We sell overhead busway to factories and need a fusible plug-in unit: a boxed, fused switch that plugs onto the duct and feeds one machine.
Customers move machines often, so one fitter must hang, wire and service it from a ladder.

1. Circuit: 240 V, 60 Hz, three phases, neutral and earth, 30 A, 200 kA fault level. Fuses are class R, 14.3 x 50.8 mm; class H and K must not fit.
2. Volume 1,000 a year. Factory cost up to $200, tools up to $60,000.
3. Size over handle and lock eyes: up to 340 mm along the duct, 300 across, 240 out from its face. Mass up to 12 kg.
4. Duct outlet, in mm across from its centre and back from its face: bars 6.35 thick at -45.5, 0, 45.5 and (neutral) 74, edges 35 back; earth strip facing inward at -70.5, edge 25 back. Guide slots 10 wide, 66 long at -107 and 86 long at 104. Two rails, 186 over their outer edges, rear faces 76 back. Earth connects first. Contacts carry no weight.
5. Worked from the floor by hookstick with at most 100 N; must survive 150 N.
6. Contact speed must not depend on the hand. Each phase opens at least 25 mm in total. If the quick action fails, the hand must still part the contacts. If they weld, the handle must not reach OFF.
7. While ON, the unit must not go onto or come off the duct, nor its cover open. With the cover open it must not switch on. Padlocks with 8 mm shackles hold OFF and the cover.
8. Load wires up to 10 mm², through 1 inch conduit. At the load terminals, 19 mm between phases and 12.7 mm to earthed metal.
9. The cover opens at least 110 degrees.
10. Indoors, dry, up to 40 °C. Once hung, no finger reaches live metal.
11. A wrench for the duct's 3/4 inch hexagon bolts travels with the unit.
12. We punch, laser-cut, fold, weld, machine and paint. Regular suppliers cast, mould, extrude, stamp, plate, harden and wind springs.

The designer's answer:

**What the stick and the duct load**

1. The handle's eye sits 132 mm from its axle. The 150 N overload gives 150 x 0.132 = 19.8 Nm, or 900 N on a stop pin at 22 mm radius. These figures size the levers.
2. The unit weighs about 96 N, and the contacts may carry none of it. Separate clamps must draw the box against the duct's face.

**Fitting switch and fuses into 240 mm**

3. Current runs from the stabs through the switch to the fuses, so the fuses are dead at OFF. Switch and fuses lie side by side along the duct on one moulded base. The unit then stands 209 mm out from the duct, over the latch. Fuses in front of the switch would need a second base, 30 mm high, and 20 mm for the fuses. That makes 259 mm and breaks the limit.
4. The box is 160 x 228 x 270 mm in 1.5 mm steel. Its wall is 0.28 m², so 2 mm sheet would add 1.1 kg, half of the mass in hand, with no load that needs it. One folded strip makes the back and sides; two end plates and a hinged cover close it.
5. Poles are 35 mm apart, so load lugs 14 mm wide stand 21 mm apart, more than the 19 asked. The fuse clips are wider, so moulded ribs 28 mm high part them.

**Contacts that ignore the hand**

6. Each phase has a 3 mm copper blade with two arms at right angles, which enter two bronze jaws. At OFF the gaps are about 16 and 18 mm, 34 in total. A single break at the same radius and swing would give 18 of the required 25.
7. Hand-driven blades would be simplest, but their speed would follow the hand. A compression spring on an over-centre cam throws them instead. Its rate is 25 N/mm (3 mm wire, 17 mm outside, 12 active coils). Compressed from 71 to 50 mm at dead centre, it pushes with 525 N.
8. The highest torque comes 28 degrees before dead centre: 375 N x 23.2 mm = 8.7 Nm. At the eye that is 66 N, which leaves 34 N for friction. An eye at 85 mm would need 102 N.
9. Slots set the sequence. The handle swings 52 degrees, the cam 74 and the blades 48.
   - Closing, the cam moves 26 degrees before the blades start. It passes dead centre at 42, with the blades at 16 and still open.
   - With a broken spring, the handle at OFF holds the cam within 22 degrees, so the blades are forced back to 22. They touch their jaws at about 28.
   - Welded blades, held at 48, stop the handle 48 - 22 = 26 degrees short of OFF.

**Going onto the duct safely**

10. Two steel shields, one with a wing, fit the unequal slots, so the unit enters one way round. The longer reaches 78 mm behind the duct's face, the phase fingers 67.5, so the box is guided before contact. The earth tongue reaches 75.5 and its strip stands 10 mm ahead of the bars, so earth connects first while the box is centred.
11. Hook toes must end 177 mm apart to hold behind rails 186 mm wide, so fixed hooks could not pass. Each hook sits in a hanger that slackens sideways by 8 mm and swings 90 degrees. The toes then stand 193 apart and clear the rails. An M6 bolt at 1.5 Nm clamps with 1.5 / (0.2 x 0.006) = 1,250 N.
12. Three interlocks work from the axle.
    - A finger on the driver enters a catch on the cover within 4 degrees of OFF.
    - With the cover open, a sprung plunger blocks that finger.
    - At ON a barbed lever stands behind the edge of the longer guide slot. Offered at ON, it meets the duct 44 mm early, with the fingers 11 mm short of the bars.

**Keeping tools under $60,000**

13. The cost aim settles the levers. A die-cast handle and driver would each need a tool; laser-cut S355 needs none. The handle is 3 mm sheet with a 19.4 mm hexagon at its short end, which is the wrench.
14. Dedicated tools go where insulation, thin springs or numbers need them: three compression moulds, four strip dies and an extrusion die for the lugs. The three phase shrouds are one moulding.

**Making**

- Body and end plates: turret punched and powder coated; the body is folded.
- Cover, back plate, housing, shields: laser, brake where bent, powder coat. Housing and shields are welded to the back plate. Bends need one thickness of inside radius; holes beside bends are drilled afterwards.
- Chassis, levers, hangers: laser, brake where bent, zinc. Bearings and pin seats are finished in jigs.
- Hooks (C45) and axle (42CrMo4): quenched and tempered.
- Hubs, posts, spring rod and trunnion: turned from free-cutting steel, zinc. Lugs: sawn from extruded aluminium, tinned.
- Stabs and blades: laser-cut copper, silvered. Jaws, clips and fingers: phosphor bronze, blanked and formed.
- Base, shrouds, chute: compression-moulded BMC with 0.6 degrees of draft and no undercuts.
- Stab base: routed GPO-3, which leaves no charred edge to track. Crossbar and spacers: sawn glass-epoxy tube.
- Bought: fuses, hinges, screws, rivets, clinch hardware, inserts, dowels, grommets.

**Assembly**

1. Press studs and nuts into the housing; weld it and the shields to the back plate; paint.
2. Rivet fingers to stabs and mount them with shrouds and earth tongue.
3. Fit inserts, jaws, clips and lugs to the switch base; screw it to the chassis.
4. Add crossbar, blades and toggle, with the spring caged by a pin through its rod. Add side plate, flag arm, driver and axle; pull the pin and add the duct lock. Grease pivots and contacts.
5. Fit grommets and insulator to the body, then screw back plate and hangers on. Put the handle's hub in before the chassis, which would block its way. Fit the plunger, leads and arc chute.
6. Close the ends, then fit fuses, cover and handle. Test insulation, earth and interlocks.

**Check against the brief**

1. Rating: to be tested; the 11 mm jaw tail carries 30 / 8.8 = 3.4 A/mm². Fuses: met, two fins in the class R groove keep H and K out. Fault level: to be tested.
2. Cost and tools: not costed; quotes for both must be in before release. Bent levers, one shroud moulding and only eight dedicated tools serve them.
3. Size: met, 301 x 264 x 209 mm of 340 x 300 x 240. Mass: met, 9.8 kg of 12.
4. Outlet: met on dimensions. Earth first: missed if the box sits 1 mm aside, as the slots allow, for the tongue presses only 0.7 mm; it must be bent further out. Hanging by one fitter, with no weight on the contacts: not shown until both hooks grip. It has to be tried from a ladder, and a rest added if the contacts take load. Clamp strength: missed. The hanger's neck is near its yield at 1,250 N, and so is the hook, so a fitter who ignores the 1.5 Nm can bend them. That could drop the unit, so both must be thickened, and their pivots in the housing's 1.5 mm wall reinforced, to hold what an ordinary wrench puts on an M6 bolt: at 10 Nm, 10 / (0.2 x 0.006) = 8,300 N. The sizes have to be worked out and pull-tested on the duct's own rails; they add mass and take room beside the rails.
5. Pull: 66 N before friction, to be tested. Overload: to be tested; the fold in the handle is near its yield, so its stress beside the 8.5 mm hole must first be worked out and the sheet thickened to suit.
6. Opening: met, 34 mm. Forced opening: met, but with only about 2.5 mm at each jaw; the crank's light spring must then draw the blades further, to be tested. Weld stop: the slots hold the handle 26 degrees short of OFF, but whether one welded pole bears 19.8 Nm must be worked out and tested. Snap speed: missed. It depends on contact grease; dry blades may stall at about 33 of 48 degrees. Half home they would burn under load, so main spring and jaw grip must be worked out afresh and tested until dry blades close fully. A stiffer spring eats into the 34 N left for friction; a lighter grip heats the contacts. Friction can also hold the toggle within about 2.5 degrees of dead centre; the rest of the handle's stroke pushes it past.
7. Interlocks: met by geometry, to be proved on each unit. Padlocks: met, the holes are 10 mm. A locked handle still moves about 15 degrees, before any blade does.
8. Wires: met, the lugs' bores are 6.5 mm and a stranded 10 mm² conductor is about 4.1. Conduit: met at the bottom plate, which has the only knockout. The handle sweeps over its own side of the body, and a conduit there could keep it from OFF, so that side has none. Clearances: met, 21 mm between the lugs and 16.7 from them to the chassis, where 12.7 is asked; ribs taller than the fuse clips stand beside those.
9. Cover: met, 160 degrees.
10. Heat: about 15 W / (0.28 m² x 9 W/m²K) = 6 K at the wall, to be tested. Finger access: to be tested. The box is unsealed, and the line jaws stay live at OFF behind 8 mm vents.
11. Wrench: met on size, 19.4 mm on 19.05, but the handle must come off its screw to serve as one. The buyer has yet to name the bolts' torque, and the fold must be sized for it.
12. Processes: met, all those under Making are ours or our suppliers'.

I have yet to draw the stouter clamps, the earth tongue's deeper bend and the new match of spring and jaws into the model that follows. I won't release it until all three are in.

design.py (build123d, millimetres) builds the pieces and their assembly, and ends with product, the parts list, where each made piece names the folder of its shop programs. Its other words: bodies: what moves as one, the first standing still; joins: how the copies of a body hold; joints: a tree, each at 0 in the pose drawn; after: joints that move first; stops: copies that meet at the end of a range; loops: pins that close a linkage; couples: gears, screws, belts and cables; followers: pushed along until they touch; springs: their two ends; order: each copy with the way it comes from, and how far; show: about six seconds of the product at work; pushed: stays until it is moved on; bends: pressed aside as the other moves; yearly: how many are made in a year; spec: the ratings, loads, sizes and flows of such a product; turn: leaves its place by turning; tools: tool points with their payload; harnesses: wires and cables with their ends, holds and runs, cut to length. Part 1 of 2:

FILE: design.py
"""Fusible busway plug-in unit, 30 A, 240 V, three phases and neutral."""
from math import atan2, cos, degrees, dist, radians, sin

from build123d import *


def polar(r, angle):
    return r * cos(radians(angle)), r * sin(radians(angle))


# Stock and fits
SHEET, PLATE, LEVER, THICK, LEAF, WALL = 1.5, 2, 3, 6, 0.8, 3
PLAY, RUN, DRAFT = 0.3, 0.2, 0.6  # end play, play on a diameter, degrees
M4_HOLE, M5_HOLE, M6_HOLE, RIVET_HOLE, PILOT = 4.5, 5.5, 6.6, 3.3, 3.8
RING, CONE, NUT, WASHER, TOOTHED = 0.8, 1, 3.2, 1.6, 0.7  # thickness of a ring terminal, a tightened conical washer, an M4 nut, a plain and a toothed M6 washer

# Box: x from the cover to the busway, z along the busway
DEPTH, HALF, BOTTOM, TOP, FLANGE = 160, 114, 4, 274, 16.5
MIDDLE, BACK_IN, NEAR_IN = (BOTTOM + TOP) / 2, DEPTH - SHEET, SHEET - HALF
PLATE_SCREWS = [(x, s * y) for x, y in ((36, 105.5), (122, 105.5), (151, 59.5)) for s in (-1, 1)]
PAINT_HOLES = [(136, -74), (136, 74)]
KNOCKOUT_D, KNOCKOUT_STEP = 34.9, 0.6  # 1 inch conduit
GROMMETS, GROMMET_HOLE = [(y, 254) for y in (-52, -10, 33, 68)], 18
STAB_WINDOW, EARTH_WINDOW = 170, (-60, 34, 44, 30)  # wide; y, z, wide, high
INSULATOR, INSULATOR_Z = (STAB_WINDOW - 4, 42, LEAF), 221  # on the back wall, behind the stab terminals
LABEL, LABEL_AT = (99, 42, 0.3), (82, 239.5)
COVER_X, COVER_LIP, COVER_SWING = -1.6, 14, 160
HINGE_X, HINGE_Z, HINGE_LEAF, KNUCKLE, HINGE_HOLES = 16.4, (MIDDLE - 80, MIDDLE + 80), 1.1, 4.6, (8.8, 17)
LATCH_AT, LATCH_Z, LATCH_SWING, LATCH_SLOT = (28.5, -15.5), 266.1, 12, 34
LATCH_OUTLINE = [(-30.5, -1), (-30.5, -6), (-33, -6), (-56, 7), (-51, 20), (-32, 25), (12, 25), (12, 41), (20, 41), (20, 6), (7, -8), (-8, -8), (-14, -1)]
LATCH_EYE, LATCH_WINDOW, LATCH_ARM = (-43.5, 13), (-21.5, 11.6, 15.5, 7.3), 12
SPRING_Y, SPRING_Z, SPRING_EYE, TAB_W = 21, LATCH_Z + LEVER / 2, 3, 9
STOP_TAB, SPRING_TAB = ((7.5, -1), 0, 10), ((11.5, SPRING_Y), 90, 6.5)  # root, direction and length of the lanced tabs
PIN_D, GROOVE_D, GROOVE_W, LATCH_PIN, LATCH_HEAD = 5.8, 4, 0.8, 11, (9, 0.8)
LATCH_GROOVE = LATCH_Z - PLAY - GROOVE_W - TOP + LATCH_PIN

# Busway side; stab pitch, shields and hooks follow the busway maker's own outlet
BACK_X, BACK_HALF, BACK_Z, BACK_LENGTH = DEPTH + PLATE, 110.5, 142, 262
HOUSING_X, HOUSING_HALF = 183, 87.5
STAB_Z, STAB_PITCH = 232.5, 45.5
STAB_Y = [-STAB_PITCH, 0, STAB_PITCH, 74]  # the fourth is the bare neutral
SHIELD_Y, SHIELD_T, SHIELD_FOOT, SHIELD_SCREW = 108, 2.5, 19, 12.5
NEAR_SHIELD, FAR_SHIELD = (99, 64), (95.5, 64)  # long, wide
SHIELD_KEY = (81.5, 19.5)  # a wing widens the far shield, so that it enters only the larger opening
SHIELD_EYE, SHIELD_EYES = 16.5, [(13.5, -10.7), (13.5, 10.7)]
SHROUD, SHROUD_LENGTH, SHROUD_R, FORK_SLOT = (52, 31), 76.5, 5, (10, 44)
STAB_PLATE, STAB_PLATE_Y, STAB_PLATE_T = (66, 148), 10, 6
STUDS = [(z, s * STAB_PITCH / 2) for z in (-26, 26) for s in (-1, 1)]
STAB_X = HOUSING_X - SHEET - WALL - STAB_PLATE_T
STAB_T, STAB_W, STAB_LENGTH, STAB_FOOT, STAB_HOLES = 2.5, 24, 36, 16, (6, -10)
NUT_TRAPS = [(-STAB_HOLES[0], (7.2, 5.8), 3), (STAB_HOLES[0], (9, 7.3), STAB_PLATE_T)]  # place, size and depth for M3 and M4
M3_HOLE, M3_SINK = 3.4, 6.8
FINGER_AT, FINGER_PATH = 29, [(0.4, -7), (0.4, 8), (3.6, 13), (0, 41), (4, 49)]  # grips a 1/4 inch bar
EARTH_Y, EARTH_Z, EARTH_W, EARTH_STUD = -68, 246, 14, -10.5
EARTH_PATH = [(-16, -SHEET / 2), (0, -SHEET / 2), (-2.5, 66), (2, 77)]
EARTH_LUG, COVER_STUD, WALL_STUD = (-18, 30), (92, 219), (24, 105)
# The hangers lie folded. In use each is slackened, swung 90 degrees toward the busway and screwed home with its hook's toe behind the rail
HANGER, HANGER_X, HANGER_Y, HANGER_Z = (19, 21, 71), 177.5, -106.5, 58
HANGER_PIVOT, HANGER_SWING, HANGER_LIFT, HANGER_SCREW, CLINCH_HOLE = (171, 44), 90, 8, 16, 8.7
HANGER_HEEL, HOOK_GUIDES = 4, [(9.9, 29), (2.1, 51)]  # two cross pins keep the hook from tipping
HOOK_W, HOOK_HEIGHT, HOOK_WEB, HOOK_TIP, BOLT_OUT, HOOK_TRAVEL = 14, 67.5, 9.5, 21.5, 3.5, 15
BACK_SCREWS = [(s * y, z) for y, z in ((103, 36), (103, 134), (SHIELD_Y - SHIELD_SCREW, STAB_Z)) for s in (-1, 1)]
BACK_SCREWS += [(-2, EARTH_LUG[1] + s * 12) for s in (-1, 1)]  # their heads keep the earth lug from turning

# Handle and padlock flag. Angles about the axle count from +x toward +z; ON is clockwise
AXLE_X, AXLE_Z, HANDLE_OFF, HANDLE_SWING = 80, 177.5, 106, 52
HANDLE_W, HANDLE_WEB, HANDLE_RISE, HANDLE_EYE, EYE_D = 37, 23, 24, 132, 22
WRENCH_AT, WRENCH = 55, 19.4  # fits a 3/4 inch hexagon
HEAD_HOLE, RISER_HOLE = 8.7, 8.5  # the riser's hole keeps a thickness from its bends
POINTER_TIP, POINTER_SHOULDER, POINTER_W = 52, 20, 38
HUB_D, HUB_L, SPIGOT_D, SPIGOT_L, HUB_SCREWS, WASHER_D, HUB_GAP = 38, 8, 29.7, 4.5, 10.5, 39, 0.5
FLAG_AT, FLAG_OFF, FLAG_EAR, FLAG_EAR_W = (68, 44), 126, 23.5, 31
LOCK_EAR, LOCK_W, EAR_TOP, SHACKLE, SHACKLE_AT = 32, 18, 25.5, 10, (-5, 18)
EAR_FOOT, EAR_RIVETS = (22, 25), [(13, 3), (21, 3), (13, -10)]

# Snap mechanism. The blades are still open at dead centre going ON, and still home there going OFF; the handle alone can force them clear
AXLE_D, AXLE_SQUARE, AXLE_END, DOWEL, FRAME_GAP = 12, 9, 8, 8, 24
DOWEL_SEAT = DOWEL - 0.05  # press fit
CAM_OFF, DEAD_CENTRE, CAM_SWING, BLADE_OFF, BLADE_SWING = -13, -55, 74, -2, 48
SNAP, SLOT_ROOM = CAM_SWING - HANDLE_SWING, 2
CAM_R, STOP_R, DISC_R, LOBE_R, FINGER_R, FINGER_TIP = 36, 22, 31, 46, 39, -177
CAM_PIN, TRUNNION = polar(CAM_R, CAM_OFF), polar(110, DEAD_CENTRE)
ROD_D, ROD_HEAD, ROD_SHOULDER, ROD_LENGTH, TRUNNION_D = 9.8, 16, 12, 92, 20
CAGE_HOLE, CAGE_AT = 3, 86  # a fitter's pin through the rod, behind the trunnion, holds the spring shut until the axle is in
MAIN_SPRING = dict(wire=3, outer=17, active_coils=12, free_length=71, fitted_length=dist(CAM_PIN, TRUNNION) - ROD_SHOULDER - TRUNNION_D / 2 - 2, ends="closed")
CHEEK_ROOT = BACK_IN - 2 * PLATE - AXLE_X
CHEEK = [(CHEEK_ROOT, -104), (CHEEK_ROOT, 0), (64, 0), (16, 32), (-14, 32), (-14, -63), (45, -104)]
FAR_CHEEK = [(CHEEK_ROOT, -104), (CHEEK_ROOT, 0), (67, 0), (67, 28), (50, 28), (-10, 9), (-10, -9), (64, -104)]
POSTS, POST_D = [(60, -28), (-2, -57)], 10
HUB_Y = NEAR_IN + HUB_GAP + HUB_L  # each plate on the axle is placed by its far face
DRIVER_Y = HUB_Y + THICK
SIDE_Y = DRIVER_Y + PLAY + PLATE
ROD_Y, CHEEK_Y = SIDE_Y + FRAME_GAP / 2, SIDE_Y + FRAME_GAP + PLATE
CRANK_Y = CHEEK_Y + PLAY + LEVER
CHASSIS_Z, CHASSIS_SCREWS = (51, 198), [(-30, 57), (82, 57), (82, 150), (-81, 190)]
CRANK_EYE, CHASSIS_EYE, EYE_LUG = polar(40, 180 + BLADE_SWING / 2), (-36.5, -71), 8  # a light spring between them keeps the blades open until they are struck
CRANK_HOOKS = [Vector(AXLE_X + x, y, AXLE_Z + z + seat) for (x, z), y, seat in ((CHASSIS_EYE, CHEEK_Y - PLATE / 2, 0.6), (CRANK_EYE, CRANK_Y - LEVER / 2, -0.6))]
CRANK_SPRING = dict(wire=0.6, outer=6.5, active_coils=45, free_length=38, fitted_length=dist(*CRANK_HOOKS), ends="hooks")

# Switch; places on its base count from the axle toward the line end
POLE_PITCH, BLADE_T, BLADE_W, BLADE_R, BLADE_HUB, BEVEL = 35, 3, 16, 50, 17, (2.5, 1.2)
POLES = [-46 + k * POLE_PITCH for k in range(4)]  # the fourth is the solid neutral
BAR, BAR_WALL, SPACER, FAR_SPACER, AXLE_SLEEVE = 18, 2.9, 24, 56, (14, 8.4, 6)
ARM_Y = POLES[2] + BLADE_T / 2 + FAR_SPACER + 2 * PLAY + THICK
FAR_Y, BAR_END = ARM_Y + AXLE_SLEEVE[2] + 2 * PLAY + PLATE, ARM_Y - THICK - 2 * PLAY
ARM_OFF, ARM_R, ARM_HUB, ARM_TIP, FORK_R, FORK_GAP, FLAG_SWING = 117, 90, 13, 8, (35, 66.5), 12.2, 85
FLAG_HUB_Z = TOP - SHEET - HUB_GAP - HUB_L
FORK_OFF = degrees(atan2(ARM_Y - THICK / 2 - FLAG_AT[1], AXLE_X + polar(ARM_R, ARM_OFF)[0] - FLAG_AT[0]))
BASE_X, BASE_ENDS, BASE_SIDES, BASE_T, RIB_H = 126.5, (-114, 73), (-66, 76), 5, 28
BASE_H = BACK_IN - PLATE - BASE_X
JAW_AT, LINE, CLIPS, TROUGH, INSERT = 32, 55, (-55, -85.5), (42, 7), (5.6, 8)
JAW_W, TAIL_W, JAW_PATH = 12, 11, [(8.9, 0.4), (0.75, 16.5), (3, 20)]  # the free shape, which the blade spreads
JAWS, JAW_GRIP = [(s * JAW_AT, y) for s in (1, -1) for y in POLES[:3]], 6  # a rivet holds each jaw's floor down on the base
FUSE_D, FUSE_L, FUSE_H, FUSE_AT = 14.3, 50.8, 13, sum(CLIPS) / 2  # UL 248-12 class R, 250 V, 30 A
FUSE_GROOVE, GROOVE_AT = (9.9, 2.9), FUSE_L / 2 - 4  # two fins of the base stand in this groove and keep class H and K fuses out
FIN, FIN_GAP, CLIP_SEAT = (2, 17), 11.4, 15.6
CLIP_W, CLIP_STOP, CLIP_PATH = 10, 11.1, [(7.4, 0.4), (6.4, FUSE_H - 4.5), (7.3, FUSE_H), (6.4, FUSE_H + 4.5), (7.8, FUSE_H + 7)]
LUG_W, LUG_TANG, LUG_WIRE, LUG_SCREW = 14, 2.5, 6.5, 17.5
LUG_SECTION = [(-5, 0), (23, 0), (23, 18), (12, 18), (12, LUG_TANG), (-5, LUG_TANG)]
TERMINALS = [(x, y) for x in (LINE, *CLIPS) for y in POLES if (x, y) != (CLIPS[0], POLES[3])]
WELLS = [(x, y) for x in (0, FUSE_AT) for y in POLES[:3:2]]
BASE_SCREWS = [(y, AXLE_Z + x) for x, y in WELLS]
RIBS = [y - POLE_PITCH / 2 for y in POLES]
CHUTE_AT, CHUTE_L, CHUTE_H, CHUTE_GAP, CHUTE_SCREW = 26, 42, 27.5, 14, 15
ROOF, HOOD, BARRIER, VENT = 18, -42, 4, 8  # the chute's roof covers both breaks and the line terminals; no finger passes the vents
SPLITTER, SPLITTER_X, SPLITTER_NOTCH = (30, 19), (12, 17.5, 23), (5, 14)

# Cover interlock: the driver's finger is through the catch within 4 degrees of OFF. Only its two rivets show
LOCK_RIVET_AT = [(15.5, 119), (15.5, 169)]
GUIDE_X, GUIDE_FOOT, GUIDE_W, GUIDE_H, PLUNGER_Z = (2, 33), 110, 14, 29, AXLE_Z + 10
PLUNGER_Y, PLUNGER_STROKE, PLUNGER_W, PLUNGER_FOOT, PLUNGER_PIN = DRIVER_Y + 4.5, 11, 7, (5, 14), 17.5
PLUNGER_L, PLUNGER_SEAT = GUIDE_X[1] + PLUNGER_STROKE + PLUNGER_FOOT[0] - COVER_X - SHEET, COVER_X + SHEET + PLUNGER_PIN + 1.5
CATCH_Y, CATCH_Z, CATCH, CATCH_RIVETS = DRIVER_Y + 3, AXLE_Z, (48, 20, -30), (-11, -23)
PLUNGER_SPRING = dict(wire=0.9, outer=12, active_coils=6, free_length=29, fitted_length=GUIDE_X[1] - PLATE - PLUNGER_SEAT, ends="closed")
SPRING_HOOKS = (SPRING_TAB[0][0] - 1.35, LATCH_AT[0] + LATCH_ARM + 3.4)  # through the eyes of tab and latch
LATCH_SPRING = dict(wire=0.7, outer=6.5, active_coils=22, free_length=27, fitted_length=SPRING_HOOKS[1] - SPRING_HOOKS[0], ends="hooks")

# Duct lock: at OFF it lies beside the far shield's wing and enters the same opening; at ON its barb stands out behind that opening's edge
DUCT_PIVOT, DUCT_Y = (58, 17), FAR_Y + 2 * WASHER + RUN + SHIELD_T
DUCT_LOCK, DUCT_BARB, DUCT_FORK, DUCT_GAP, DUCT_SWING = (90, 8), (37, 9), (71, 82), 7.5, 11
TOE, TOE_D = polar(17, 222), 6
TOE_SEAT = TOE_D - 0.03  # press fit
DUCT_SLOT = (DUCT_Y - SHIELD_T / 2, AXLE_Z + DUCT_PIVOT[1] - DUCT_BARB[1] / 2, 2 * SHIELD_T, DUCT_LOCK[1] + DUCT_BARB[1] + 3)

UP, DOWN = (Align.CENTER, Align.CENTER, Align.MIN), (Align.CENTER, Align.CENTER, Align.MAX)


def bent(plane, path, t, width, radii=None):
    """A strip along its middle line, centred on the plane. The inside radius is one thickness unless given."""
    with BuildPart() as strip:
        with BuildSketch(plane):
            with BuildLine():
                FilletPolyline(path, radius=[r + t / 2 for r in radii or [t] * (len(path) - 2)])
            trace(line_width=t)
        extrude(amount=width / 2, both=True)
    return strip.part


def both_sides(path):
    return [(-u, v) for u, v in reversed(path)] + path


def holes(plane, d, points, reach=4):
    """Pierces the piece being built, within reach of the plane."""
    with Locations(plane), Locations(*points):
        Cylinder(d / 2, 2 * reach, mode=Mode.SUBTRACT)


def arc_slot(r, start, sweep, play=RUN):
    """Cuts a slot for a dowel in the sketch being built."""
    SlotArc(Edge.make_circle(r, start_angle=start, end_angle=start + sweep), DOWEL + play, mode=Mode.SUBTRACT)


def pan(length, width, depth):
    """Four lips folded up from one sheet; the end lips close over the side lips."""
    with BuildPart() as part:
        add(bent(Plane.XZ, both_sides([(length / 2 - SHEET / 2, z) for z in (SHEET / 2, depth)]), SHEET, width - 5 * SHEET))
        add(bent(Plane.YZ, both_sides([(width / 2 - SHEET / 2, z) for z in (SHEET / 2, depth)]), SHEET, length - 5 * SHEET))
        with BuildSketch(Plane.XY.offset(2 * SHEET)):
            with GridLocations(length - SHEET, 0, 2, 1):
                Rectangle(SHEET, width - SHEET)
            with GridLocations(0, width - SHEET, 1, 2):
                Rectangle(length - 2 * SHEET - 1, SHEET)
        extrude(amount=depth - 2 * SHEET)
    return part.part


def hinge_rivets(side):
    return [(HINGE_X + side * HINGE_HOLES[0], z + s * HINGE_HOLES[1]) for z in HINGE_Z for s in (-1, 1)]


def make_body():
    x, y, z = DEPTH - SHEET / 2, HALF - SHEET / 2, (BOTTOM + 1.5 * SHEET, TOP - 1.5 * SHEET)
    side, turn = DEPTH - 2.5 * SHEET, FLANGE - SHEET / 2
    with BuildPart() as part:
        add(bent(Plane.XY.offset(MIDDLE), [(0, -y), (x, -y), (x, y), (0, y)], SHEET, TOP - BOTTOM - 7 * SHEET))
        add(bent(Plane.XZ, [(x - turn, z[0]), (x, z[0]), (x, z[1]), (x - turn, z[1])], SHEET, 2 * (HALF - FLANGE) - 1))
        for s in (-1, 1):
            add(bent(Plane.YZ.offset(side / 2), [(s * (y - turn), z[0]), (s * y, z[0]), (s * y, z[1]), (s * (y - turn), z[1])], SHEET, side))
        for level in z:
            holes(Plane.XY.offset(level), PILOT, PLATE_SCREWS)
        holes(Plane.XZ.offset(y), RIVET_HOLE, LOCK_RIVET_AT)
        holes(Plane.XZ.offset(y), SPIGOT_D + PLAY, [(AXLE_X, AXLE_Z)])
        holes(Plane.XZ.offset(-y), RIVET_HOLE, hinge_rivets(1))
        holes(Plane.XZ.offset(-y), 4, [WALL_STUD])
        with Locations(*[(0, y, w) for _, w in hinge_rivets(-1)]):  # room for the cover's rivets
            Box(24, SHEET, 8, mode=Mode.SUBTRACT)
        holes(Plane.YZ.offset(x), M5_HOLE, BACK_SCREWS + CHASSIS_SCREWS + BASE_SCREWS)
        holes(Plane.YZ.offset(x), 4, [EARTH_LUG])
        holes(Plane.YZ.offset(x), GROMMET_HOLE, GROMMETS)
        for v, w, wide, high in (EARTH_WINDOW, DUCT_SLOT):
            with Locations((x, v, w)):
                Box(SHEET, wide, high, mode=Mode.SUBTRACT)
    return part.part


def end_plate():
    with BuildPart() as part:
        Box(DEPTH, 2 * HALF, SHEET, align=(Align.MIN, Align.CENTER, Align.MIN))
        holes(Plane.XY, M5_HOLE, PLATE_SCREWS)
        holes(Plane.XY, M4_HOLE, PAINT_HOLES)
    return part.part


def make_bottom_plate():
    with BuildPart() as part:
        add(end_plate())
        with Locations((DEPTH / 2, 0)):  # a half-sheared knockout clear of the handle's sweep
            Cylinder(KNOCKOUT_D / 2, SHEET + KNOCKOUT_STEP, align=UP)
            Cylinder(KNOCKOUT_D / 2, KNOCKOUT_STEP, align=UP, mode=Mode.SUBTRACT)
    return part.part


def top_plate_flat():
    with BuildPart() as part:
        add(end_plate())
        holes(Plane.XY, SPIGOT_D + PLAY, [FLAG_AT])
        holes(Plane.XY, 6, [LATCH_AT])
        holes(on_flag(0) * Pos(LOCK_EAR, SHACKLE_AT[0]), 4.2, EAR_RIVETS)
    return part.part


def make_top_plate():
    with BuildPart() as part:
        add(top_plate_flat())
        for root, angle, length in (STOP_TAB, SPRING_TAB):
            with Locations(Location((*root, SHEET), (0, 0, angle))):
                Box(TAB_W, length, SHEET, align=(Align.CENTER, Align.MIN, Align.MAX), mode=Mode.SUBTRACT)
                Box(TAB_W, SHEET, length + SHEET / 2, align=DOWN)
        holes(Plane.YZ.offset(SPRING_TAB[0][0]), SPRING_EYE, [(SPRING_Y, -2.5)])
    return part.part


def make_cover():
    lap = 2 * (HINGE_LEAF + SHEET)
    with BuildPart() as part:
        add(pan(TOP - BOTTOM + lap, 2 * HALF + lap, COVER_LIP))
        with BuildSketch(), Locations((MIDDLE - LATCH_Z - LEVER / 2, 0)):
            RectangleRounded(LEVER + 1.5, LATCH_SLOT, 0.6)
        extrude(amount=SHEET, mode=Mode.SUBTRACT)
        holes(Plane.XY, RIVET_HOLE, [(MIDDLE - CATCH_Z - z, CATCH_Y) for z in CATCH_RIVETS])
        holes(Plane.XY, 4, [(MIDDLE - COVER_STUD[1], COVER_STUD[0])])
        holes(Plane.XZ.offset(-HALF), RIVET_HOLE, [(MIDDLE - z, x - COVER_X) for x, z in hinge_rivets(-1)])
    return part.part


def make_catch():
    with BuildPart() as part:
        add(bent(Plane.XZ, [(PLATE / 2, CATCH[2]), (PLATE / 2, 0), (CATCH[0], 0)], PLATE, CATCH[1]))
        with BuildSketch(), Locations((AXLE_X - (FINGER_R + LOBE_R) / 2, -CATCH[1] / 2)):
            RectangleRounded(LOBE_R - FINGER_R + 2, CATCH[1] - 3, 1)
        extrude(amount=PLATE, both=True, mode=Mode.SUBTRACT)
        holes(Plane.YZ, RIVET_HOLE, [(0, z) for z in CATCH_RIVETS])
    return part.part


def make_latch():
    with BuildPart() as part:
        with BuildSketch() as outline:
            Polygon(*LATCH_OUTLINE[::-1], align=None)
            fillet(outline.vertices().sort_by(Axis.X)[:2], 8)
            fillet(outline.vertices().filter_by_position(Axis.X, -15, 25), 3)
            with Locations(LATCH_WINDOW[:2]):
                RectangleRounded(*LATCH_WINDOW[2:], 0.6, mode=Mode.SUBTRACT)
        extrude(amount=LEVER)
        holes(Plane.XY, SHACKLE, [LATCH_EYE])
        holes(Plane.XY, 6, [(0, 0)])
        holes(Plane.XY, SPRING_EYE, [(LATCH_ARM + 4, SPRING_Y - LATCH_AT[1])])
    return part.part


def make_latch_pin():
    with BuildPart() as part:
        Cylinder(PIN_D / 2, LATCH_PIN, align=UP)
        chamfer(part.edges().sort_by(Axis.Z)[0], 0.5)
        with Locations((0, 0, LATCH_PIN)):
            Cylinder(LATCH_HEAD[0] / 2, LATCH_HEAD[1], align=UP)
        with Locations((0, 0, LATCH_GROOVE)):  # for a DIN 6799 clip
            Cylinder(PIN_D / 2, GROOVE_W, align=UP, mode=Mode.SUBTRACT)
            Cylinder(GROOVE_D / 2, GROOVE_W, align=UP)
    return part.part


def make_plunger():
    with BuildPart() as part:
        with BuildSketch():
            Rectangle(PLUNGER_L, PLUNGER_W, align=(Align.MIN, Align.CENTER))
            with Locations((PLUNGER_L, PLUNGER_W / 2)):  # with the cover open, the foot lies flat over the driver's finger
                Rectangle(*PLUNGER_FOOT, align=Align.MAX)
        extrude(amount=THICK)
        holes(Plane.XY, 3, [(PLUNGER_PIN, 0)], THICK)
    return part.part


def make_plunger_guide():
    x = GUIDE_X[0] + PLATE / 2, GUIDE_X[1] - PLATE / 2
    with BuildPart() as part:
        add(bent(Plane.XY, [(x[0], GUIDE_H), (x[0], PLATE / 2), (x[1], PLATE / 2), (x[1], GUIDE_H)], PLATE, GUIDE_W))
        with Locations((sum(GUIDE_X) / 2, PLATE / 2)):
            Box(GUIDE_X[1] - GUIDE_X[0] - 6 * PLATE, PLATE, PLUNGER_Z - GUIDE_FOOT, align=DOWN)
        holes(Plane.XZ, RIVET_HOLE, [(u, z - PLUNGER_Z) for u, z in LOCK_RIVET_AT])
        with BuildSketch(Plane.YZ), Locations((PLUNGER_Y - NEAR_IN, 0)):
            RectangleRounded(PLUNGER_W + 0.5, THICK + 0.6, 0.4)
        extrude(amount=GUIDE_X[1], mode=Mode.SUBTRACT)
    return part.part


def make_label():
    with BuildPart() as part:
        Box(*LABEL, align=UP)
    return part.part


def make_stab_insulator():
    with BuildPart() as part:
        Box(*INSULATOR, align=UP)
    return part.part


def make_back_plate():
    with BuildPart() as part:
        with BuildSketch():
            with Locations((0, BACK_Z)):
                RectangleRounded(2 * BACK_HALF, BACK_LENGTH, 3)
            with Locations((0, STAB_Z)):
                RectangleRounded(STAB_WINDOW, STAB_PLATE[0] + 2, 2, mode=Mode.SUBTRACT)
            for y, z, wide, high in (EARTH_WINDOW, DUCT_SLOT):
                with Locations((y, z)):
                    RectangleRounded(wide, high, 2, mode=Mode.SUBTRACT)
        extrude(amount=PLATE)
        holes(Plane.XY, PILOT, BACK_SCREWS + CHASSIS_SCREWS)
        holes(Plane.XY, M5_HOLE, BASE_SCREWS)
    return part.part


def make_stab_housing():
    with BuildPart() as part:
        add(pan(BACK_LENGTH, 2 * HOUSING_HALF, HOUSING_X - BACK_X))
        with BuildSketch():
            with Locations(*[(STAB_Z - BACK_Z, y) for y in STAB_Y[:3]]):
                RectangleRounded(SHROUD[0] + 1, SHROUD[1] + 1, SHROUD_R)
            with Locations((STAB_Z - BACK_Z, STAB_Y[3] - 1.5)):
                RectangleRounded(STAB_W + 13, 18, 2)
            with Locations((EARTH_Z - BACK_Z, EARTH_Y)):
                Rectangle(EARTH_W + 0.4, 7.5)
        extrude(amount=SHEET, mode=Mode.SUBTRACT)
        holes(Plane.XY, 4, [(STAB_Z - BACK_Z + z, y) for z, y in STUDS] + [(EARTH_Z - BACK_Z, EARTH_Y + EARTH_STUD)])
        holes(Plane.XZ.offset(HOUSING_HALF), M4_HOLE, [(100, 9)])
        holes(Plane.XZ, CLINCH_HOLE, [(HANGER_PIVOT[1] - BACK_Z, HOUSING_X - HANGER_PIVOT[0])], HOUSING_HALF)
    return part.part


def shield(length, width, key=None):
    with BuildPart() as part:
        add(bent(Plane.XY, [(SHIELD_T / 2, SHIELD_FOOT), (SHIELD_T / 2, SHIELD_T / 2), (length, SHIELD_T / 2)], SHIELD_T, width))
        if key:
            with Locations((length, 0, width / 2)):
                Box(key[0], SHIELD_T, key[1], align=(Align.MAX, Align.MIN, Align.MIN))
        fillet(part.edges().filter_by(Axis.Y).group_by(Axis.X)[-1], 6)
        holes(Plane.XZ, SHIELD_EYE, SHIELD_EYES)
        holes(Plane.XZ, M4_HOLE, [(length - 6.5, 0)])
        holes(Plane.YZ, 6, [(SHIELD_SCREW, 0)])
    return part.part


def make_long_shield():
    return shield(*NEAR_SHIELD)


def make_short_shield():
    return shield(*FAR_SHIELD, SHIELD_KEY)


def shroud_hollows():
    with BuildPart() as part:
        with BuildSketch(Plane.XY.offset(-WALL)), GridLocations(0, STAB_PITCH, 1, 3):
            RectangleRounded(SHROUD[0] - 2 * WALL, SHROUD[1] - 2 * WALL, SHROUD_R - WALL)
        extrude(amount=SHROUD_LENGTH, taper=DRAFT)
    return part.part


def make_shrouds():
    with BuildPart() as part:
        with BuildSketch(), GridLocations(0, STAB_PITCH, 1, 3):
            RectangleRounded(*SHROUD, SHROUD_R)
        extrude(amount=SHROUD_LENGTH, taper=DRAFT)
        fillet(part.edges().group_by(Axis.Z)[-1], 3.5)
        with BuildSketch(Plane.XY.offset(-WALL)), Locations((0, STAB_PLATE_Y)):
            RectangleRounded(*STAB_PLATE, 3)
        extrude(amount=WALL)
        add(shroud_hollows(), mode=Mode.SUBTRACT)
        with BuildSketch(Plane.YZ) as forks:
            with Locations(*[(y, SHROUD_LENGTH - FORK_SLOT[1] / 2) for y in STAB_Y[:3]]):
                Trapezoid(FORK_SLOT[0] + 1.5, FORK_SLOT[1], 89, rotation=180)
            fillet(forks.vertices().group_by(Axis.Y)[0], FORK_SLOT[0] / 2 - 0.3)
        extrude(amount=SHROUD[0], both=True, mode=Mode.SUBTRACT)
        with Locations((0, STAB_Y[3])):
            Box(STAB_W + 2, 13, 2 * WALL, mode=Mode.SUBTRACT)
        holes(Plane.XY, M4_HOLE, STUDS)
    return part.part


def make_stab_base():
    with BuildPart() as part:
        with BuildSketch():
            with Locations((0, STAB_PLATE_Y)):
                RectangleRounded(*STAB_PLATE, 3)
            with Locations(*[(STAB_W / 2 - STAB_PLATE[0] / 2, y) for y in STAB_Y]):
                SlotCenterToCenter(STAB_PLATE[0], 3 * STAB_T, mode=Mode.SUBTRACT)
        extrude(amount=STAB_PLATE_T)
        holes(Plane.XY, M4_HOLE, STUDS, STAB_PLATE_T)
        holes(Plane.XY, M3_HOLE, [(-STAB_HOLES[0], y + STAB_HOLES[1]) for y in STAB_Y], STAB_PLATE_T)
        for x, size, depth in NUT_TRAPS:
            with BuildSketch(Plane.XY.offset(STAB_PLATE_T)), Locations(*[(x, y + STAB_HOLES[1]) for y in STAB_Y]):
                RectangleRounded(*size, 2)
            extrude(amount=-depth, mode=Mode.SUBTRACT)
    return part.part


def make_stab():
    with BuildPart() as part:
        add(bent(Plane.YZ, [(-STAB_FOOT, -STAB_T / 2), (0, -STAB_T / 2), (0, STAB_LENGTH)], STAB_T, STAB_W))
        holes(Plane.XY, M4_HOLE, [STAB_HOLES])
        with Locations(Location((-STAB_HOLES[0], STAB_HOLES[1], -STAB_T), (180, 0, 0))):
            CounterSinkHole(M3_HOLE / 2, M3_SINK / 2, STAB_T, counter_sink_angle=90)
        holes(Plane.XZ, 3.1, both_sides([(STAB_HOLES[0], FINGER_AT)]))
    return part.part


def make_finger():
    with BuildPart() as part:
        add(bent(Plane.YZ, FINGER_PATH, LEAF, STAB_W, [2 * LEAF] * 3))
        holes(Plane.XZ, 3.1, both_sides([(STAB_HOLES[0], 0)]))
    return part.part


def make_earth_stab():
    with BuildPart() as part:
        add(bent(Plane.YZ, EARTH_PATH, SHEET, EARTH_W, [2 * SHEET] * 2))
        holes(Plane.XY, M4_HOLE, [(0, EARTH_STUD)])
    return part.part


def hanger(side):
    """Its lug turns on the housing's wall; the two straight edges meet the back plate at the ends of the swing."""
    (wide, deep, high), wall, r = HANGER, -HANGER_Y - HOUSING_HALF, HANGER_PIVOT[0] - BACK_X - 0.1
    x, z, neck = HANGER_PIVOT[0] - HANGER_X, HANGER_PIVOT[1] - HANGER_Z, wide / 2 - 2 * PLATE
    corners = [(neck, -PLATE), (-neck, -PLATE), (-neck, -2 * PLATE), (x - r, -2 * PLATE), (x - r, z - r), (neck, z - r)]
    with BuildPart() as part:
        add(bent(Plane.XZ.offset(-HANGER_HEEL / 2), both_sides([(wide / 2 - PLATE / 2, h) for h in (PLATE / 2, high)]), PLATE, deep + HANGER_HEEL))
        with BuildSketch(Plane.YZ):
            Polygon((deep / 2, high), (deep / 2 + HANGER_HEEL, high / 2), (deep / 2 + HANGER_HEEL, high), align=None)
        extrude(amount=wide, both=True, mode=Mode.SUBTRACT)
        fillet(part.edges().filter_by(Axis.X).group_by(Axis.Z)[-1].group_by(Axis.Y)[0], 17)
        add(bent(Plane.YZ, [(0, PLATE / 2), (wall - PLATE / 2, PLATE / 2), (wall - PLATE / 2, z)], PLATE, 2 * neck))
        with BuildSketch(Plane.XZ.offset(-wall)) as lug:
            Polygon(*[(side * u, v) for u, v in corners[::side]], align=None)
            fillet(lug.vertices().sort_by_distance((side * (x - r), z - r))[0], r)
        extrude(amount=PLATE)
        holes(Plane.XY, M6_HOLE, [(0, -BOLT_OUT)])
        holes(Plane.YZ, 4, HOOK_GUIDES, wide)
        holes(Plane.XZ.offset(-wall), 6 + RUN, [(side * x, z)])
    return part.part


def make_near_hanger():
    return hanger(1)


def make_far_hanger():
    return hanger(-1)


def make_hook():
    low, high = LEVER / 2, HOOK_HEIGHT - LEVER / 2
    with BuildPart() as part:
        add(bent(Plane.YZ, [(-7, low), (HOOK_WEB, low), (HOOK_WEB, high), (HOOK_TIP, high)], LEVER, HOOK_W, [1.5 * LEVER] * 2))
        fillet(part.edges().filter_by(Axis.Z).group_by(Axis.Y)[0], 6)
        holes(Plane.XY, 6, [(0, 0)])
    return part.part


def hub_holes(d, step=90, start=0):
    holes(Plane.XY, d, [polar(HUB_SCREWS, start + a) for a in range(0, 360, step)], HUB_L + SPIGOT_L)


def make_handle():
    low, high, end = LEVER / 2, LEVER / 2 + HANDLE_RISE, HANDLE_W / 2 + 0.5
    with BuildPart() as part:
        add(bent(Plane.XZ, [(-HANDLE_EYE - end, high), *both_sides([(HANDLE_WEB, low), (HANDLE_WEB, high)]), (WRENCH_AT + end, high)], LEVER, HANDLE_W))
        corners = part.edges().filter_by(Axis.Z).group_by(Axis.X)
        fillet(corners[0] + corners[-1], HANDLE_W / 2 - 0.5)
        with BuildSketch(Plane.XY.offset(HANDLE_RISE)):
            with Locations((WRENCH_AT, 0)):
                RegularPolygon(WRENCH / 2, 6, major_radius=False, rotation=30)
            with Locations((-HANDLE_EYE, 0)):
                Circle(EYE_D / 2)
        extrude(amount=LEVER, mode=Mode.SUBTRACT)
        holes(Plane.YZ.offset(-HANDLE_WEB), RISER_HOLE, [(7, (low + high) / 2)])
        holes(Plane.XY, M6_HOLE, [(0, 0)])
        hub_holes(HEAD_HOLE)  # two of them sit over the socket heads, which carry the torque
    return part.part


def make_pointer():
    x, y = POINTER_SHOULDER, POINTER_W / 2
    with BuildPart() as part:
        with BuildSketch() as outline:
            Polygon((-x, -y), (x, -y), (POINTER_TIP, 0), (x, y), (-x, y), align=None)
            fillet(outline.vertices(), 1.5)
        extrude(amount=PLATE)
        holes(Plane.XY, M6_HOLE, [(0, 0)])
        hub_holes(M5_HOLE)
    return part.part


def make_flag():
    drop = FLAG_HUB_Z + HUB_L + SPIGOT_L - TOP
    with BuildPart() as part:
        add(bent(Plane.XZ, [(0, PLATE / 2), (FLAG_EAR, PLATE / 2), (FLAG_EAR, EAR_TOP - drop)], PLATE, FLAG_EAR_W))
        fillet(part.edges().filter_by(Axis.X).group_by(Axis.Z)[-1], 3)
        with BuildSketch():
            RectangleRounded(2 * POINTER_SHOULDER - 1, POINTER_W, 1.5)
        extrude(amount=PLATE)
        holes(Plane.YZ.offset(FLAG_EAR), SHACKLE, [(SHACKLE_AT[0], SHACKLE_AT[1] - drop)])
        holes(Plane.XY, M6_HOLE, [(0, 0)])
        hub_holes(M5_HOLE)
    return part.part


def make_lock_ear():
    with BuildPart() as part:
        add(bent(Plane.XZ, [(EAR_FOOT[0], LEVER / 2), (0, LEVER / 2), (0, EAR_TOP + 1.5)], LEVER, LOCK_W))
        with Locations((5.5, LOCK_W / 2)):
            Box(*EAR_FOOT, LEVER, align=(Align.MIN, Align.MAX, Align.MIN))
        fillet(part.edges().filter_by(Axis.Z).group_by(Axis.X)[-1], 3)
        fillet(part.edges().filter_by(Axis.X).group_by(Axis.Z)[-1], 3)
        holes(Plane.YZ, SHACKLE, [(0, SHACKLE_AT[1])])
        holes(Plane.XY, 4.2, EAR_RIVETS)
    return part.part


def make_hub():
    with BuildPart() as part:
        Cylinder(HUB_D / 2, HUB_L, align=UP)
        Cylinder(SPIGOT_D / 2, HUB_L + SPIGOT_L, align=UP)
        chamfer(part.edges().sort_by(Axis.Z)[-1], 0.5)
        holes(Plane.XY, 6, [(0, 0)], HUB_L + SPIGOT_L)
        hub_holes(M5_HOLE)
    return part.part


def ring(outer, bore, length):
    with BuildPart() as part:
        Cylinder(outer / 2, length, align=UP)
        Hole(bore / 2)
    return part.part


def make_hub_washer():
    return ring(WASHER_D, SPIGOT_D + PLAY, PLATE)


def make_side_plate():
    with BuildPart() as part:
        with BuildSketch() as outline:
            Polygon(*CHEEK, align=None)
            fillet(outline.vertices().sort_by(Axis.X)[:-2], 6)
            arc_slot(CAM_R, CAM_OFF - CAM_SWING, CAM_SWING, SLOT_ROOM)
        extrude(amount=PLATE)
        holes(Plane.XY, AXLE_D + RUN, [(0, 0), TRUNNION])
        holes(Plane.XY, M5_HOLE, POSTS)
        holes(Plane.XY, DOWEL_SEAT, [(0, STOP_R)])
    return part.part


def spring_lug(root, eye):
    with BuildSketch() as sketch:
        SlotCenterPoint((Vector(root) + eye) / 2, eye, EYE_LUG)
        with Locations(eye):
            Circle(SPRING_EYE / 2, mode=Mode.SUBTRACT)
    return sketch.sketch


def make_chassis():
    x, near, far = CHEEK_ROOT + 1.5 * PLATE, CHEEK_Y - PLATE / 2, FAR_Y - PLATE / 2
    (low, high), ear = [z - AXLE_Z for z in CHASSIS_Z], CHASSIS_SCREWS[3][0] - 8
    with BuildPart() as part:
        add(bent(Plane.XY.offset(CHEEK[0][1] / 2), [(CHEEK_ROOT - 1, near), (x, near), (x, far), (CHEEK_ROOT - 1, far)], PLATE, -CHEEK[0][1]))
        add(Plane.XZ.offset(-CHEEK_Y) * make_side_plate())
        with BuildSketch(Plane.XZ.offset(-CHEEK_Y)):
            add(spring_lug(Vector(POSTS[1]) - (EYE_LUG, 0), CHASSIS_EYE))
        with BuildSketch(Plane.XZ.offset(-FAR_Y)) as cheek:
            Polygon(*FAR_CHEEK, align=None)
            fillet(cheek.vertices().sort_by(Axis.X)[:-2], 5)
            Circle((AXLE_END + RUN) / 2, mode=Mode.SUBTRACT)
        with BuildSketch(Plane.YZ.offset(x - PLATE / 2)) as floor:
            Polygon((near + 4, low), (far - 4, low), (far - 4, high), (ear, high), (ear, high - 16), (near + 4, high - 16), align=None)
            fillet(floor.vertices(), 2)
        extrude(amount=PLATE)
        holes(Plane.YZ.offset(x), M5_HOLE, [(y, z - AXLE_Z) for y, z in CHASSIS_SCREWS])
        holes(Plane.YZ.offset(x), PILOT, [(y, z) for z, y in WELLS])
        holes(Plane.XZ.offset(-far), 6, [DUCT_PIVOT])
    return part.part


def make_post():
    return ring(POST_D, 5, FRAME_GAP)


def make_axle():
    length = ARM_Y - HUB_Y
    with BuildPart() as part:
        Box(AXLE_SQUARE, AXLE_SQUARE, length, align=UP)
        Cylinder(AXLE_D / 2, length, align=UP, mode=Mode.INTERSECT)
        with Locations((0, 0, THICK)):
            Cylinder(AXLE_D / 2, length - 2 * THICK, align=UP)
        Cylinder(AXLE_END / 2, FAR_Y + 2 - HUB_Y, align=UP)
        chamfer(part.edges().sort_by(Axis.Z)[-1], 0.5)
    return part.part


def sector(r, start, end):
    with BuildSketch() as sketch:
        with BuildLine():
            CenterArc((0, 0), r, start, end - start)
            Polyline(polar(r, end), (0, 0), polar(r, start))
        make_face()
    return sketch.sketch


def slotted_disc(swing, lobe_from):
    """One slot gives the cam's pin its lost motion; the other lets the disc swing past the stop pin."""
    with BuildSketch() as sketch:
        Circle(DISC_R)
        add(sector(LOBE_R, lobe_from, CAM_OFF + 16))
        arc_slot(CAM_R, CAM_OFF - CAM_SWING + swing, CAM_SWING - swing)
        arc_slot(STOP_R, 90, swing)
    return sketch.sketch


def make_driver():
    root = FINGER_TIP + HANDLE_SWING + 2
    with BuildPart() as part:
        with BuildSketch():
            add(sector(LOBE_R, FINGER_TIP, root))  # the finger that bars the cover
            Circle(FINGER_R, mode=Mode.SUBTRACT)
            add(slotted_disc(HANDLE_SWING, root))
            RectangleRounded(AXLE_SQUARE + RUN, AXLE_SQUARE + RUN, 0.6, rotation=HANDLE_OFF, mode=Mode.SUBTRACT)
        extrude(amount=THICK)
        hub_holes(5, 180, HANDLE_OFF + 90)
    return part.part


def make_crank():
    with BuildPart() as part:
        with BuildSketch():
            add(slotted_disc(BLADE_SWING, DEAD_CENTRE))
            add(spring_lug((0, 0), CRANK_EYE))
            RectangleRounded(BAR + RUN, BAR + RUN, 1, rotation=BLADE_OFF, mode=Mode.SUBTRACT)
        extrude(amount=LEVER)
    return part.part


def make_cam():
    with BuildPart() as part:
        with BuildSketch():
            SlotCenterPoint((CAM_R / 2, 0), (0, 0), 2 * (LOBE_R - CAM_R))
        extrude(amount=LEVER)
        holes(Plane.XY, AXLE_D + RUN, [(0, 0)])
        holes(Plane.XY, DOWEL_SEAT, [(CAM_R, 0)])
    return part.part


def make_spring_rod():
    with BuildPart() as part:
        Cylinder(ROD_D / 2, ROD_LENGTH, align=UP)
        chamfer(part.edges().sort_by(Axis.Z)[-1], 0.5)
        with Locations((0, 0, ROD_SHOULDER)):
            Cylinder(ROD_HEAD / 2, ROD_SHOULDER + DOWEL, align=DOWN)
        holes(Plane.XZ, DOWEL + 0.1, [(0, 0)], ROD_HEAD)
        holes(Plane.YZ, CAGE_HOLE, [(0, CAGE_AT)], ROD_D)
    return part.part


def make_trunnion():
    with BuildPart() as part:
        Cylinder(AXLE_D / 2, FRAME_GAP + 2 * PLATE + 1)
        chamfer(part.edges().filter_by(GeomType.CIRCLE), 0.5)
        Cylinder(TRUNNION_D / 2, FRAME_GAP - 2 * PLAY)
        holes(Plane.YZ, ROD_D + RUN, [(0, 0)], TRUNNION_D)
    return part.part


def coil(spring):
    return ring(spring["outer"], spring["outer"] - 2 * spring["wire"], spring["fitted_length"])


def make_main_spring():
    return coil(MAIN_SPRING)


def make_plunger_spring():
    return coil(PLUNGER_SPRING)


def hooked_coil(spring):
    wire, outer, length = (spring[size] for size in ("wire", "outer", "fitted_length"))
    loop = outer - wire
    with BuildPart() as part:
        with Locations((0, 0, loop)):
            add(ring(outer, loop - wire, length - 2 * loop))
        with Locations((0, 0, loop / 2), (0, 0, length - loop / 2)):
            Torus(loop / 2, wire / 2, rotation=(90, 0, 0))
        with Locations((0, 0, loop + wire / 4), (0, 0, length - loop - wire / 4)):
            Box(loop, 1.2 * wire, wire)
        Cylinder(outer, length, align=UP, mode=Mode.INTERSECT)
    return part.part


def make_latch_spring():
    return hooked_coil(LATCH_SPRING)


def make_crank_spring():
    return hooked_coil(CRANK_SPRING)


def square_tube(size, length):
    with BuildPart() as part:
        with BuildSketch():
            RectangleRounded(size, size, 1.5)
            Rectangle(size - 2 * BAR_WALL, size - 2 * BAR_WALL, mode=Mode.SUBTRACT)
        extrude(amount=length)
    return part.part


def make_crossbar():
    return square_tube(BAR, BAR_END - CRANK_Y + LEVER)


def make_pole_spacer():
    return square_tube(SPACER, POLE_PITCH - BLADE_T)


def make_end_spacer():
    return square_tube(SPACER, POLES[0] - BLADE_T / 2 - CRANK_Y)


def make_far_spacer():
    return square_tube(SPACER, FAR_SPACER)


def make_moving_contact():
    with BuildPart() as arm:
        with BuildSketch(Plane.YZ):
            Rectangle(BLADE_W, BLADE_T)
        extrude(amount=BLADE_R)
        with BuildSketch(Plane.YZ.offset(JAW_AT)):
            for s in (-1, 1):
                y, z = -BLADE_W / 2, s * BLADE_T / 2
                Polygon(*[(y, z), (y, z - s * BEVEL[1]), (y + BEVEL[0], z)][::s], align=None)
        extrude(amount=BLADE_R, mode=Mode.SUBTRACT)
    with BuildPart() as part:
        Cylinder(BLADE_HUB, BLADE_T)
        with PolarLocations(0, 2, angular_range=180):
            add(arm.part)
        Cylinder(BLADE_R, BLADE_T, mode=Mode.INTERSECT)
        with BuildSketch():
            RectangleRounded(BAR + RUN, BAR + RUN, 1)
        extrude(amount=BLADE_T, both=True, mode=Mode.SUBTRACT)
    return part.part


def make_flag_arm():
    with BuildPart() as part:
        with BuildSketch():
            Circle(ARM_HUB)
            SlotCenterPoint((ARM_R / 2, 0), (0, 0), ARM_TIP)
            Polygon((0, -10), (ARM_R - 18, -ARM_TIP / 2), (ARM_R - 18, ARM_TIP / 2), (0, 10), align=None)
            with Locations(Rot(0, 0, -ARM_OFF) * Pos(TOE)):  # a pin in the toe works the duct lock
                Circle(TOE_D / 2 + 4)
                Circle(TOE_SEAT / 2, mode=Mode.SUBTRACT)
            RectangleRounded(AXLE_SQUARE + RUN, AXLE_SQUARE + RUN, 0.6, rotation=HANDLE_OFF - ARM_OFF, mode=Mode.SUBTRACT)
        extrude(amount=THICK)
    return part.part


def make_fork():
    with BuildPart() as part:
        with BuildSketch():
            Circle(HUB_D / 2)
            RectangleRounded(FORK_R[1], FORK_GAP + 12, 2, align=(Align.MIN, Align.CENTER))
            with Locations((FORK_R[1], 0)):
                RectangleRounded(2 * (FORK_R[1] - FORK_R[0]), FORK_GAP, 2, mode=Mode.SUBTRACT)
        extrude(amount=THICK)
        hub_holes(5, 180, FLAG_OFF - FORK_OFF)
    return part.part


def make_duct_lock():
    (length, width), toe = DUCT_LOCK, Vector(TOE) - DUCT_PIVOT
    with BuildPart() as part:
        with BuildSketch():
            Circle(width + 1)
            Rectangle(length, width, align=(Align.MIN, Align.CENTER))
            with Locations((length, 0)):
                RectangleRounded(DUCT_BARB[0], DUCT_BARB[1] + width / 2, 2, align=Align.MAX)
            with Locations(Rot(0, 0, degrees(atan2(toe.Y, toe.X)))):
                RectangleRounded(DUCT_FORK[1], DUCT_GAP + width, 1, align=(Align.MIN, Align.CENTER))
                with Locations((DUCT_FORK[1], 0)):
                    RectangleRounded(2 * (DUCT_FORK[1] - DUCT_FORK[0]), DUCT_GAP, 2, mode=Mode.SUBTRACT)
        extrude(amount=SHIELD_T)
        holes(Plane.XY, 6, [(0, 0)])
    return part.part

def make_switch_base():
    centre, size = (sum(BASE_ENDS) / 2, sum(BASE_SIDES) / 2), (BASE_ENDS[1] - BASE_ENDS[0], BASE_SIDES[1] - BASE_SIDES[0])
    rim, under, tall, end = Plane.XY.offset(-BASE_H), Plane.XY.offset(-BASE_T), BASE_X - AXLE_X + ROOF, CHUTE_AT + CHUTE_L
    poles, screws = [(0, y) for y in POLES[:3]], [(CHUTE_AT + CHUTE_SCREW, y) for y in RIBS[1:3]]
    with BuildPart() as part:
        with BuildSketch(rim), Locations(centre):
            RectangleRounded(*size, 4)
        extrude(amount=BASE_H, taper=DRAFT)
        with BuildSketch(rim), Locations(centre):
            RectangleRounded(size[0] - 2 * WALL, size[1] - 2 * WALL, 2)
        extrude(amount=BASE_H - BASE_T, taper=DRAFT, mode=Mode.SUBTRACT)
        with BuildSketch(), Locations(*[(BASE_ENDS[0] + 4, y) for y in RIBS]):  # barriers between the poles
            Rectangle(CHUTE_AT - BASE_ENDS[0], WALL, align=(Align.MIN, Align.CENTER))
        extrude(amount=RIB_H, taper=DRAFT)
        with BuildSketch():  # arc chambers on both sides of the crossbar; the returns keep the splitters in and fingers out
            with Locations(*[(HOOD, y) for y in RIBS]):
                Rectangle(end + 1 - HOOD, BARRIER, align=(Align.MIN, Align.CENTER))
            with Locations(*[(end + 0.1, y) for y in RIBS]):
                Rectangle(BARRIER, POLE_PITCH - VENT, align=(Align.MIN, Align.CENTER))
            with Locations(*screws):
                Rectangle(11, 11)
            with Locations(poles[1]):
                Rectangle(size[0], 3 * POLE_PITCH + BARRIER, mode=Mode.INTERSECT)
            Rectangle(2 * ROOF, size[0], mode=Mode.SUBTRACT)
        extrude(amount=tall, taper=DRAFT)
        holes(Plane.XY.offset(tall), 3.5, screws, 15)
        for (long, high), gap, places in ((FIN, FIN_GAP, [FUSE_AT + GROOVE_AT]), ((CLIP_W + 2, WALL), CLIP_SEAT, CLIPS)):  # fins, and cheeks that keep the clips from turning
            with BuildSketch(), Locations(*[(x, y) for x in places for y in POLES[:3]]):
                Rectangle(long, POLE_PITCH - 1)
                Rectangle(long, gap, mode=Mode.SUBTRACT)
            extrude(amount=high, taper=DRAFT)
        with BuildSketch(under), Locations(*poles):  # troughs for the blades' tips
            Rectangle(TROUGH[0] + 2 * WALL, TROUGH[1] + 2 * WALL)
        extrude(amount=-WALL)
        with BuildSketch(), Locations(*poles):
            Rectangle(*TROUGH)
        extrude(amount=-BASE_T, taper=DRAFT, mode=Mode.SUBTRACT)
        with Locations(rim), Locations(*WELLS):
            Cone(8.5, 9, BASE_H - BASE_T, align=UP)
            with Locations((0, 0, BASE_T)):
                Cone(5.5, 6, BASE_H - BASE_T, align=UP, mode=Mode.SUBTRACT)
        holes(rim, M5_HOLE, WELLS, BASE_T)
        with Locations(under), Locations(*TERMINALS):  # bosses for the inserts
            Cone(5.8, 6, BASE_T + 1, align=DOWN)
        holes(under, INSERT[0], TERMINALS, BASE_T + 1)
        with Locations(under), Locations(*JAWS):  # pads for the rivets' heads
            Cone(4.8, 5, JAW_GRIP - BASE_T, align=DOWN)
        holes(Plane.XY, RIVET_HOLE, JAWS, JAW_GRIP)
        with Locations(*both_sides([((JAW_AT + LINE) / 2, y) for y in POLES[:3]])):  # seats keep jaws and lugs from turning
            Box(LINE - JAW_AT + JAW_W + PLAY, TAIL_W + PLAY, LEAF, align=DOWN, mode=Mode.SUBTRACT)
        with Locations(*both_sides([(JAW_AT, y) for y in POLES[:3]])):
            Box(JAW_W + PLAY, 17, LEAF, align=DOWN, mode=Mode.SUBTRACT)
        (heel, _), (nose, _) = LUG_SECTION[:2]
        with Locations(*[(CLIPS[1] - (heel + nose) / 2, y) for y in POLES]):
            Box(nose - heel + PLAY, LUG_W + PLAY, LUG_TANG, align=DOWN, mode=Mode.SUBTRACT)
        with BuildSketch(*[Plane.XZ.offset(-y) for y in POLES]):  # ramps under the leads
            Polygon((end - 2, 0), (BASE_ENDS[1], -WALL), (BASE_ENDS[1], 0), align=None)
        extrude(amount=(VENT - 1) / 2, both=True, mode=Mode.SUBTRACT)
    return part.part


def make_contact_jaw():
    with BuildPart() as part:
        add(bent(Plane.YZ, both_sides(JAW_PATH), LEAF, JAW_W, [2 * LEAF] * 4))
        Box(LINE - JAW_AT + JAW_W / 2, TAIL_W, LEAF, align=(Align.MIN, Align.CENTER, Align.MIN))
        fillet(part.edges().filter_by(Axis.Z).group_by(Axis.X)[-1], 1)
        holes(Plane.XY, M4_HOLE, [(LINE - JAW_AT, 0)])
        holes(Plane.XY, RIVET_HOLE, [(0, 0)])
    return part.part


def make_fuse_clip():
    radii = [2 * LEAF, FUSE_D / 2, 2 * LEAF, 2 * LEAF]
    with BuildPart() as part:
        add(bent(Plane.YZ, both_sides(CLIP_PATH), LEAF, CLIP_W, radii + radii[::-1]))
        add(bent(Plane.XZ, [(0, LEAF / 2), (CLIP_STOP, LEAF / 2), (CLIP_STOP, FUSE_H + 1)], LEAF, 7, [3 * LEAF]))
        holes(Plane.XY, M4_HOLE, [(0, 0)])
    return part.part


def make_neutral_bar():
    with BuildPart() as part:
        with BuildSketch():
            SlotCenterPoint(((LINE + CLIPS[1]) / 2, 0), (LINE, 0), LUG_W)
        extrude(amount=LEAF)
        holes(Plane.XY, M4_HOLE, [(LINE, 0), (CLIPS[1], 0)])
    return part.part


def make_lug():
    with BuildPart() as part:
        with BuildSketch(Plane.XZ):
            Polygon(*LUG_SECTION, align=None)
        extrude(amount=LUG_W / 2, both=True)
        holes(Plane.XY, M4_HOLE, [(0, 0)])
        holes(Plane.YZ.offset(LUG_SCREW), LUG_WIRE, [(0, LUG_WIRE)], 6)
        with Locations((LUG_SCREW, 0, LUG_WIRE)):
            Cylinder(3, 12, align=UP, mode=Mode.SUBTRACT)
    return part.part


def chute_moulding():
    with BuildPart() as part:
        with BuildSketch():
            with Locations((-ROOF, 0)):
                roof = Rectangle(BARRIER, 3 * POLE_PITCH + 2, align=(Align.MAX, Align.CENTER))
                with GridLocations(0, POLE_PITCH, 1, 3), GridLocations(0, CHUTE_GAP + 5, 1, 2):
                    Rectangle(ROOF + CHUTE_H, 5, align=(Align.MIN, Align.CENTER))
        extrude(amount=CHUTE_L, taper=DRAFT)
        extrude(roof, HOOD - CHUTE_AT, taper=DRAFT)
        with BuildSketch(Plane.XY.offset(CHUTE_L - SPLITTER[0])), Locations(*[(x, 0) for x in SPLITTER_X]), GridLocations(0, POLE_PITCH, 1, 3):
            Rectangle(SHEET + 0.1, SPLITTER[1] + RUN)
        extrude(amount=SPLITTER[0], taper=-DRAFT, mode=Mode.SUBTRACT)
    return part.part


def make_arc_chute():
    with BuildPart() as part:
        add(chute_moulding())
        holes(Plane.YZ.offset(-ROOF), M4_HOLE, both_sides([(POLE_PITCH / 2, CHUTE_SCREW)]))
    return part.part


def make_splitter():
    with BuildPart() as part:
        with BuildSketch() as outline:
            Rectangle(*SPLITTER, align=(Align.MIN, Align.CENTER))
            Polygon((0, -5), (SPLITTER_NOTCH[1], -SPLITTER_NOTCH[0] / 2), (SPLITTER_NOTCH[1], SPLITTER_NOTCH[0] / 2), (0, 5), align=None, mode=Mode.SUBTRACT)
            fillet(outline.vertices(), 0.8)
        extrude(amount=SHEET / 2, both=True)
    return part.part


# Bought parts
def pan_screw(d, length):
    head, high = {4: (8, 3.1), 4.2: (8, 3.5), 4.8: (9.1, 4), 6: (12, 4.6)}[d]
    with BuildPart() as part:
        Cylinder(head / 2, high, align=UP)
        fillet(part.edges().sort_by(Axis.Z)[-1], 0.6 * high)
        Cylinder(d / 2, length, align=DOWN)
        with Locations((0, 0, high)), PolarLocations(0, 2, angular_range=180):
            Box(0.5 * head, 0.12 * head, high, mode=Mode.SUBTRACT)
    return part.part
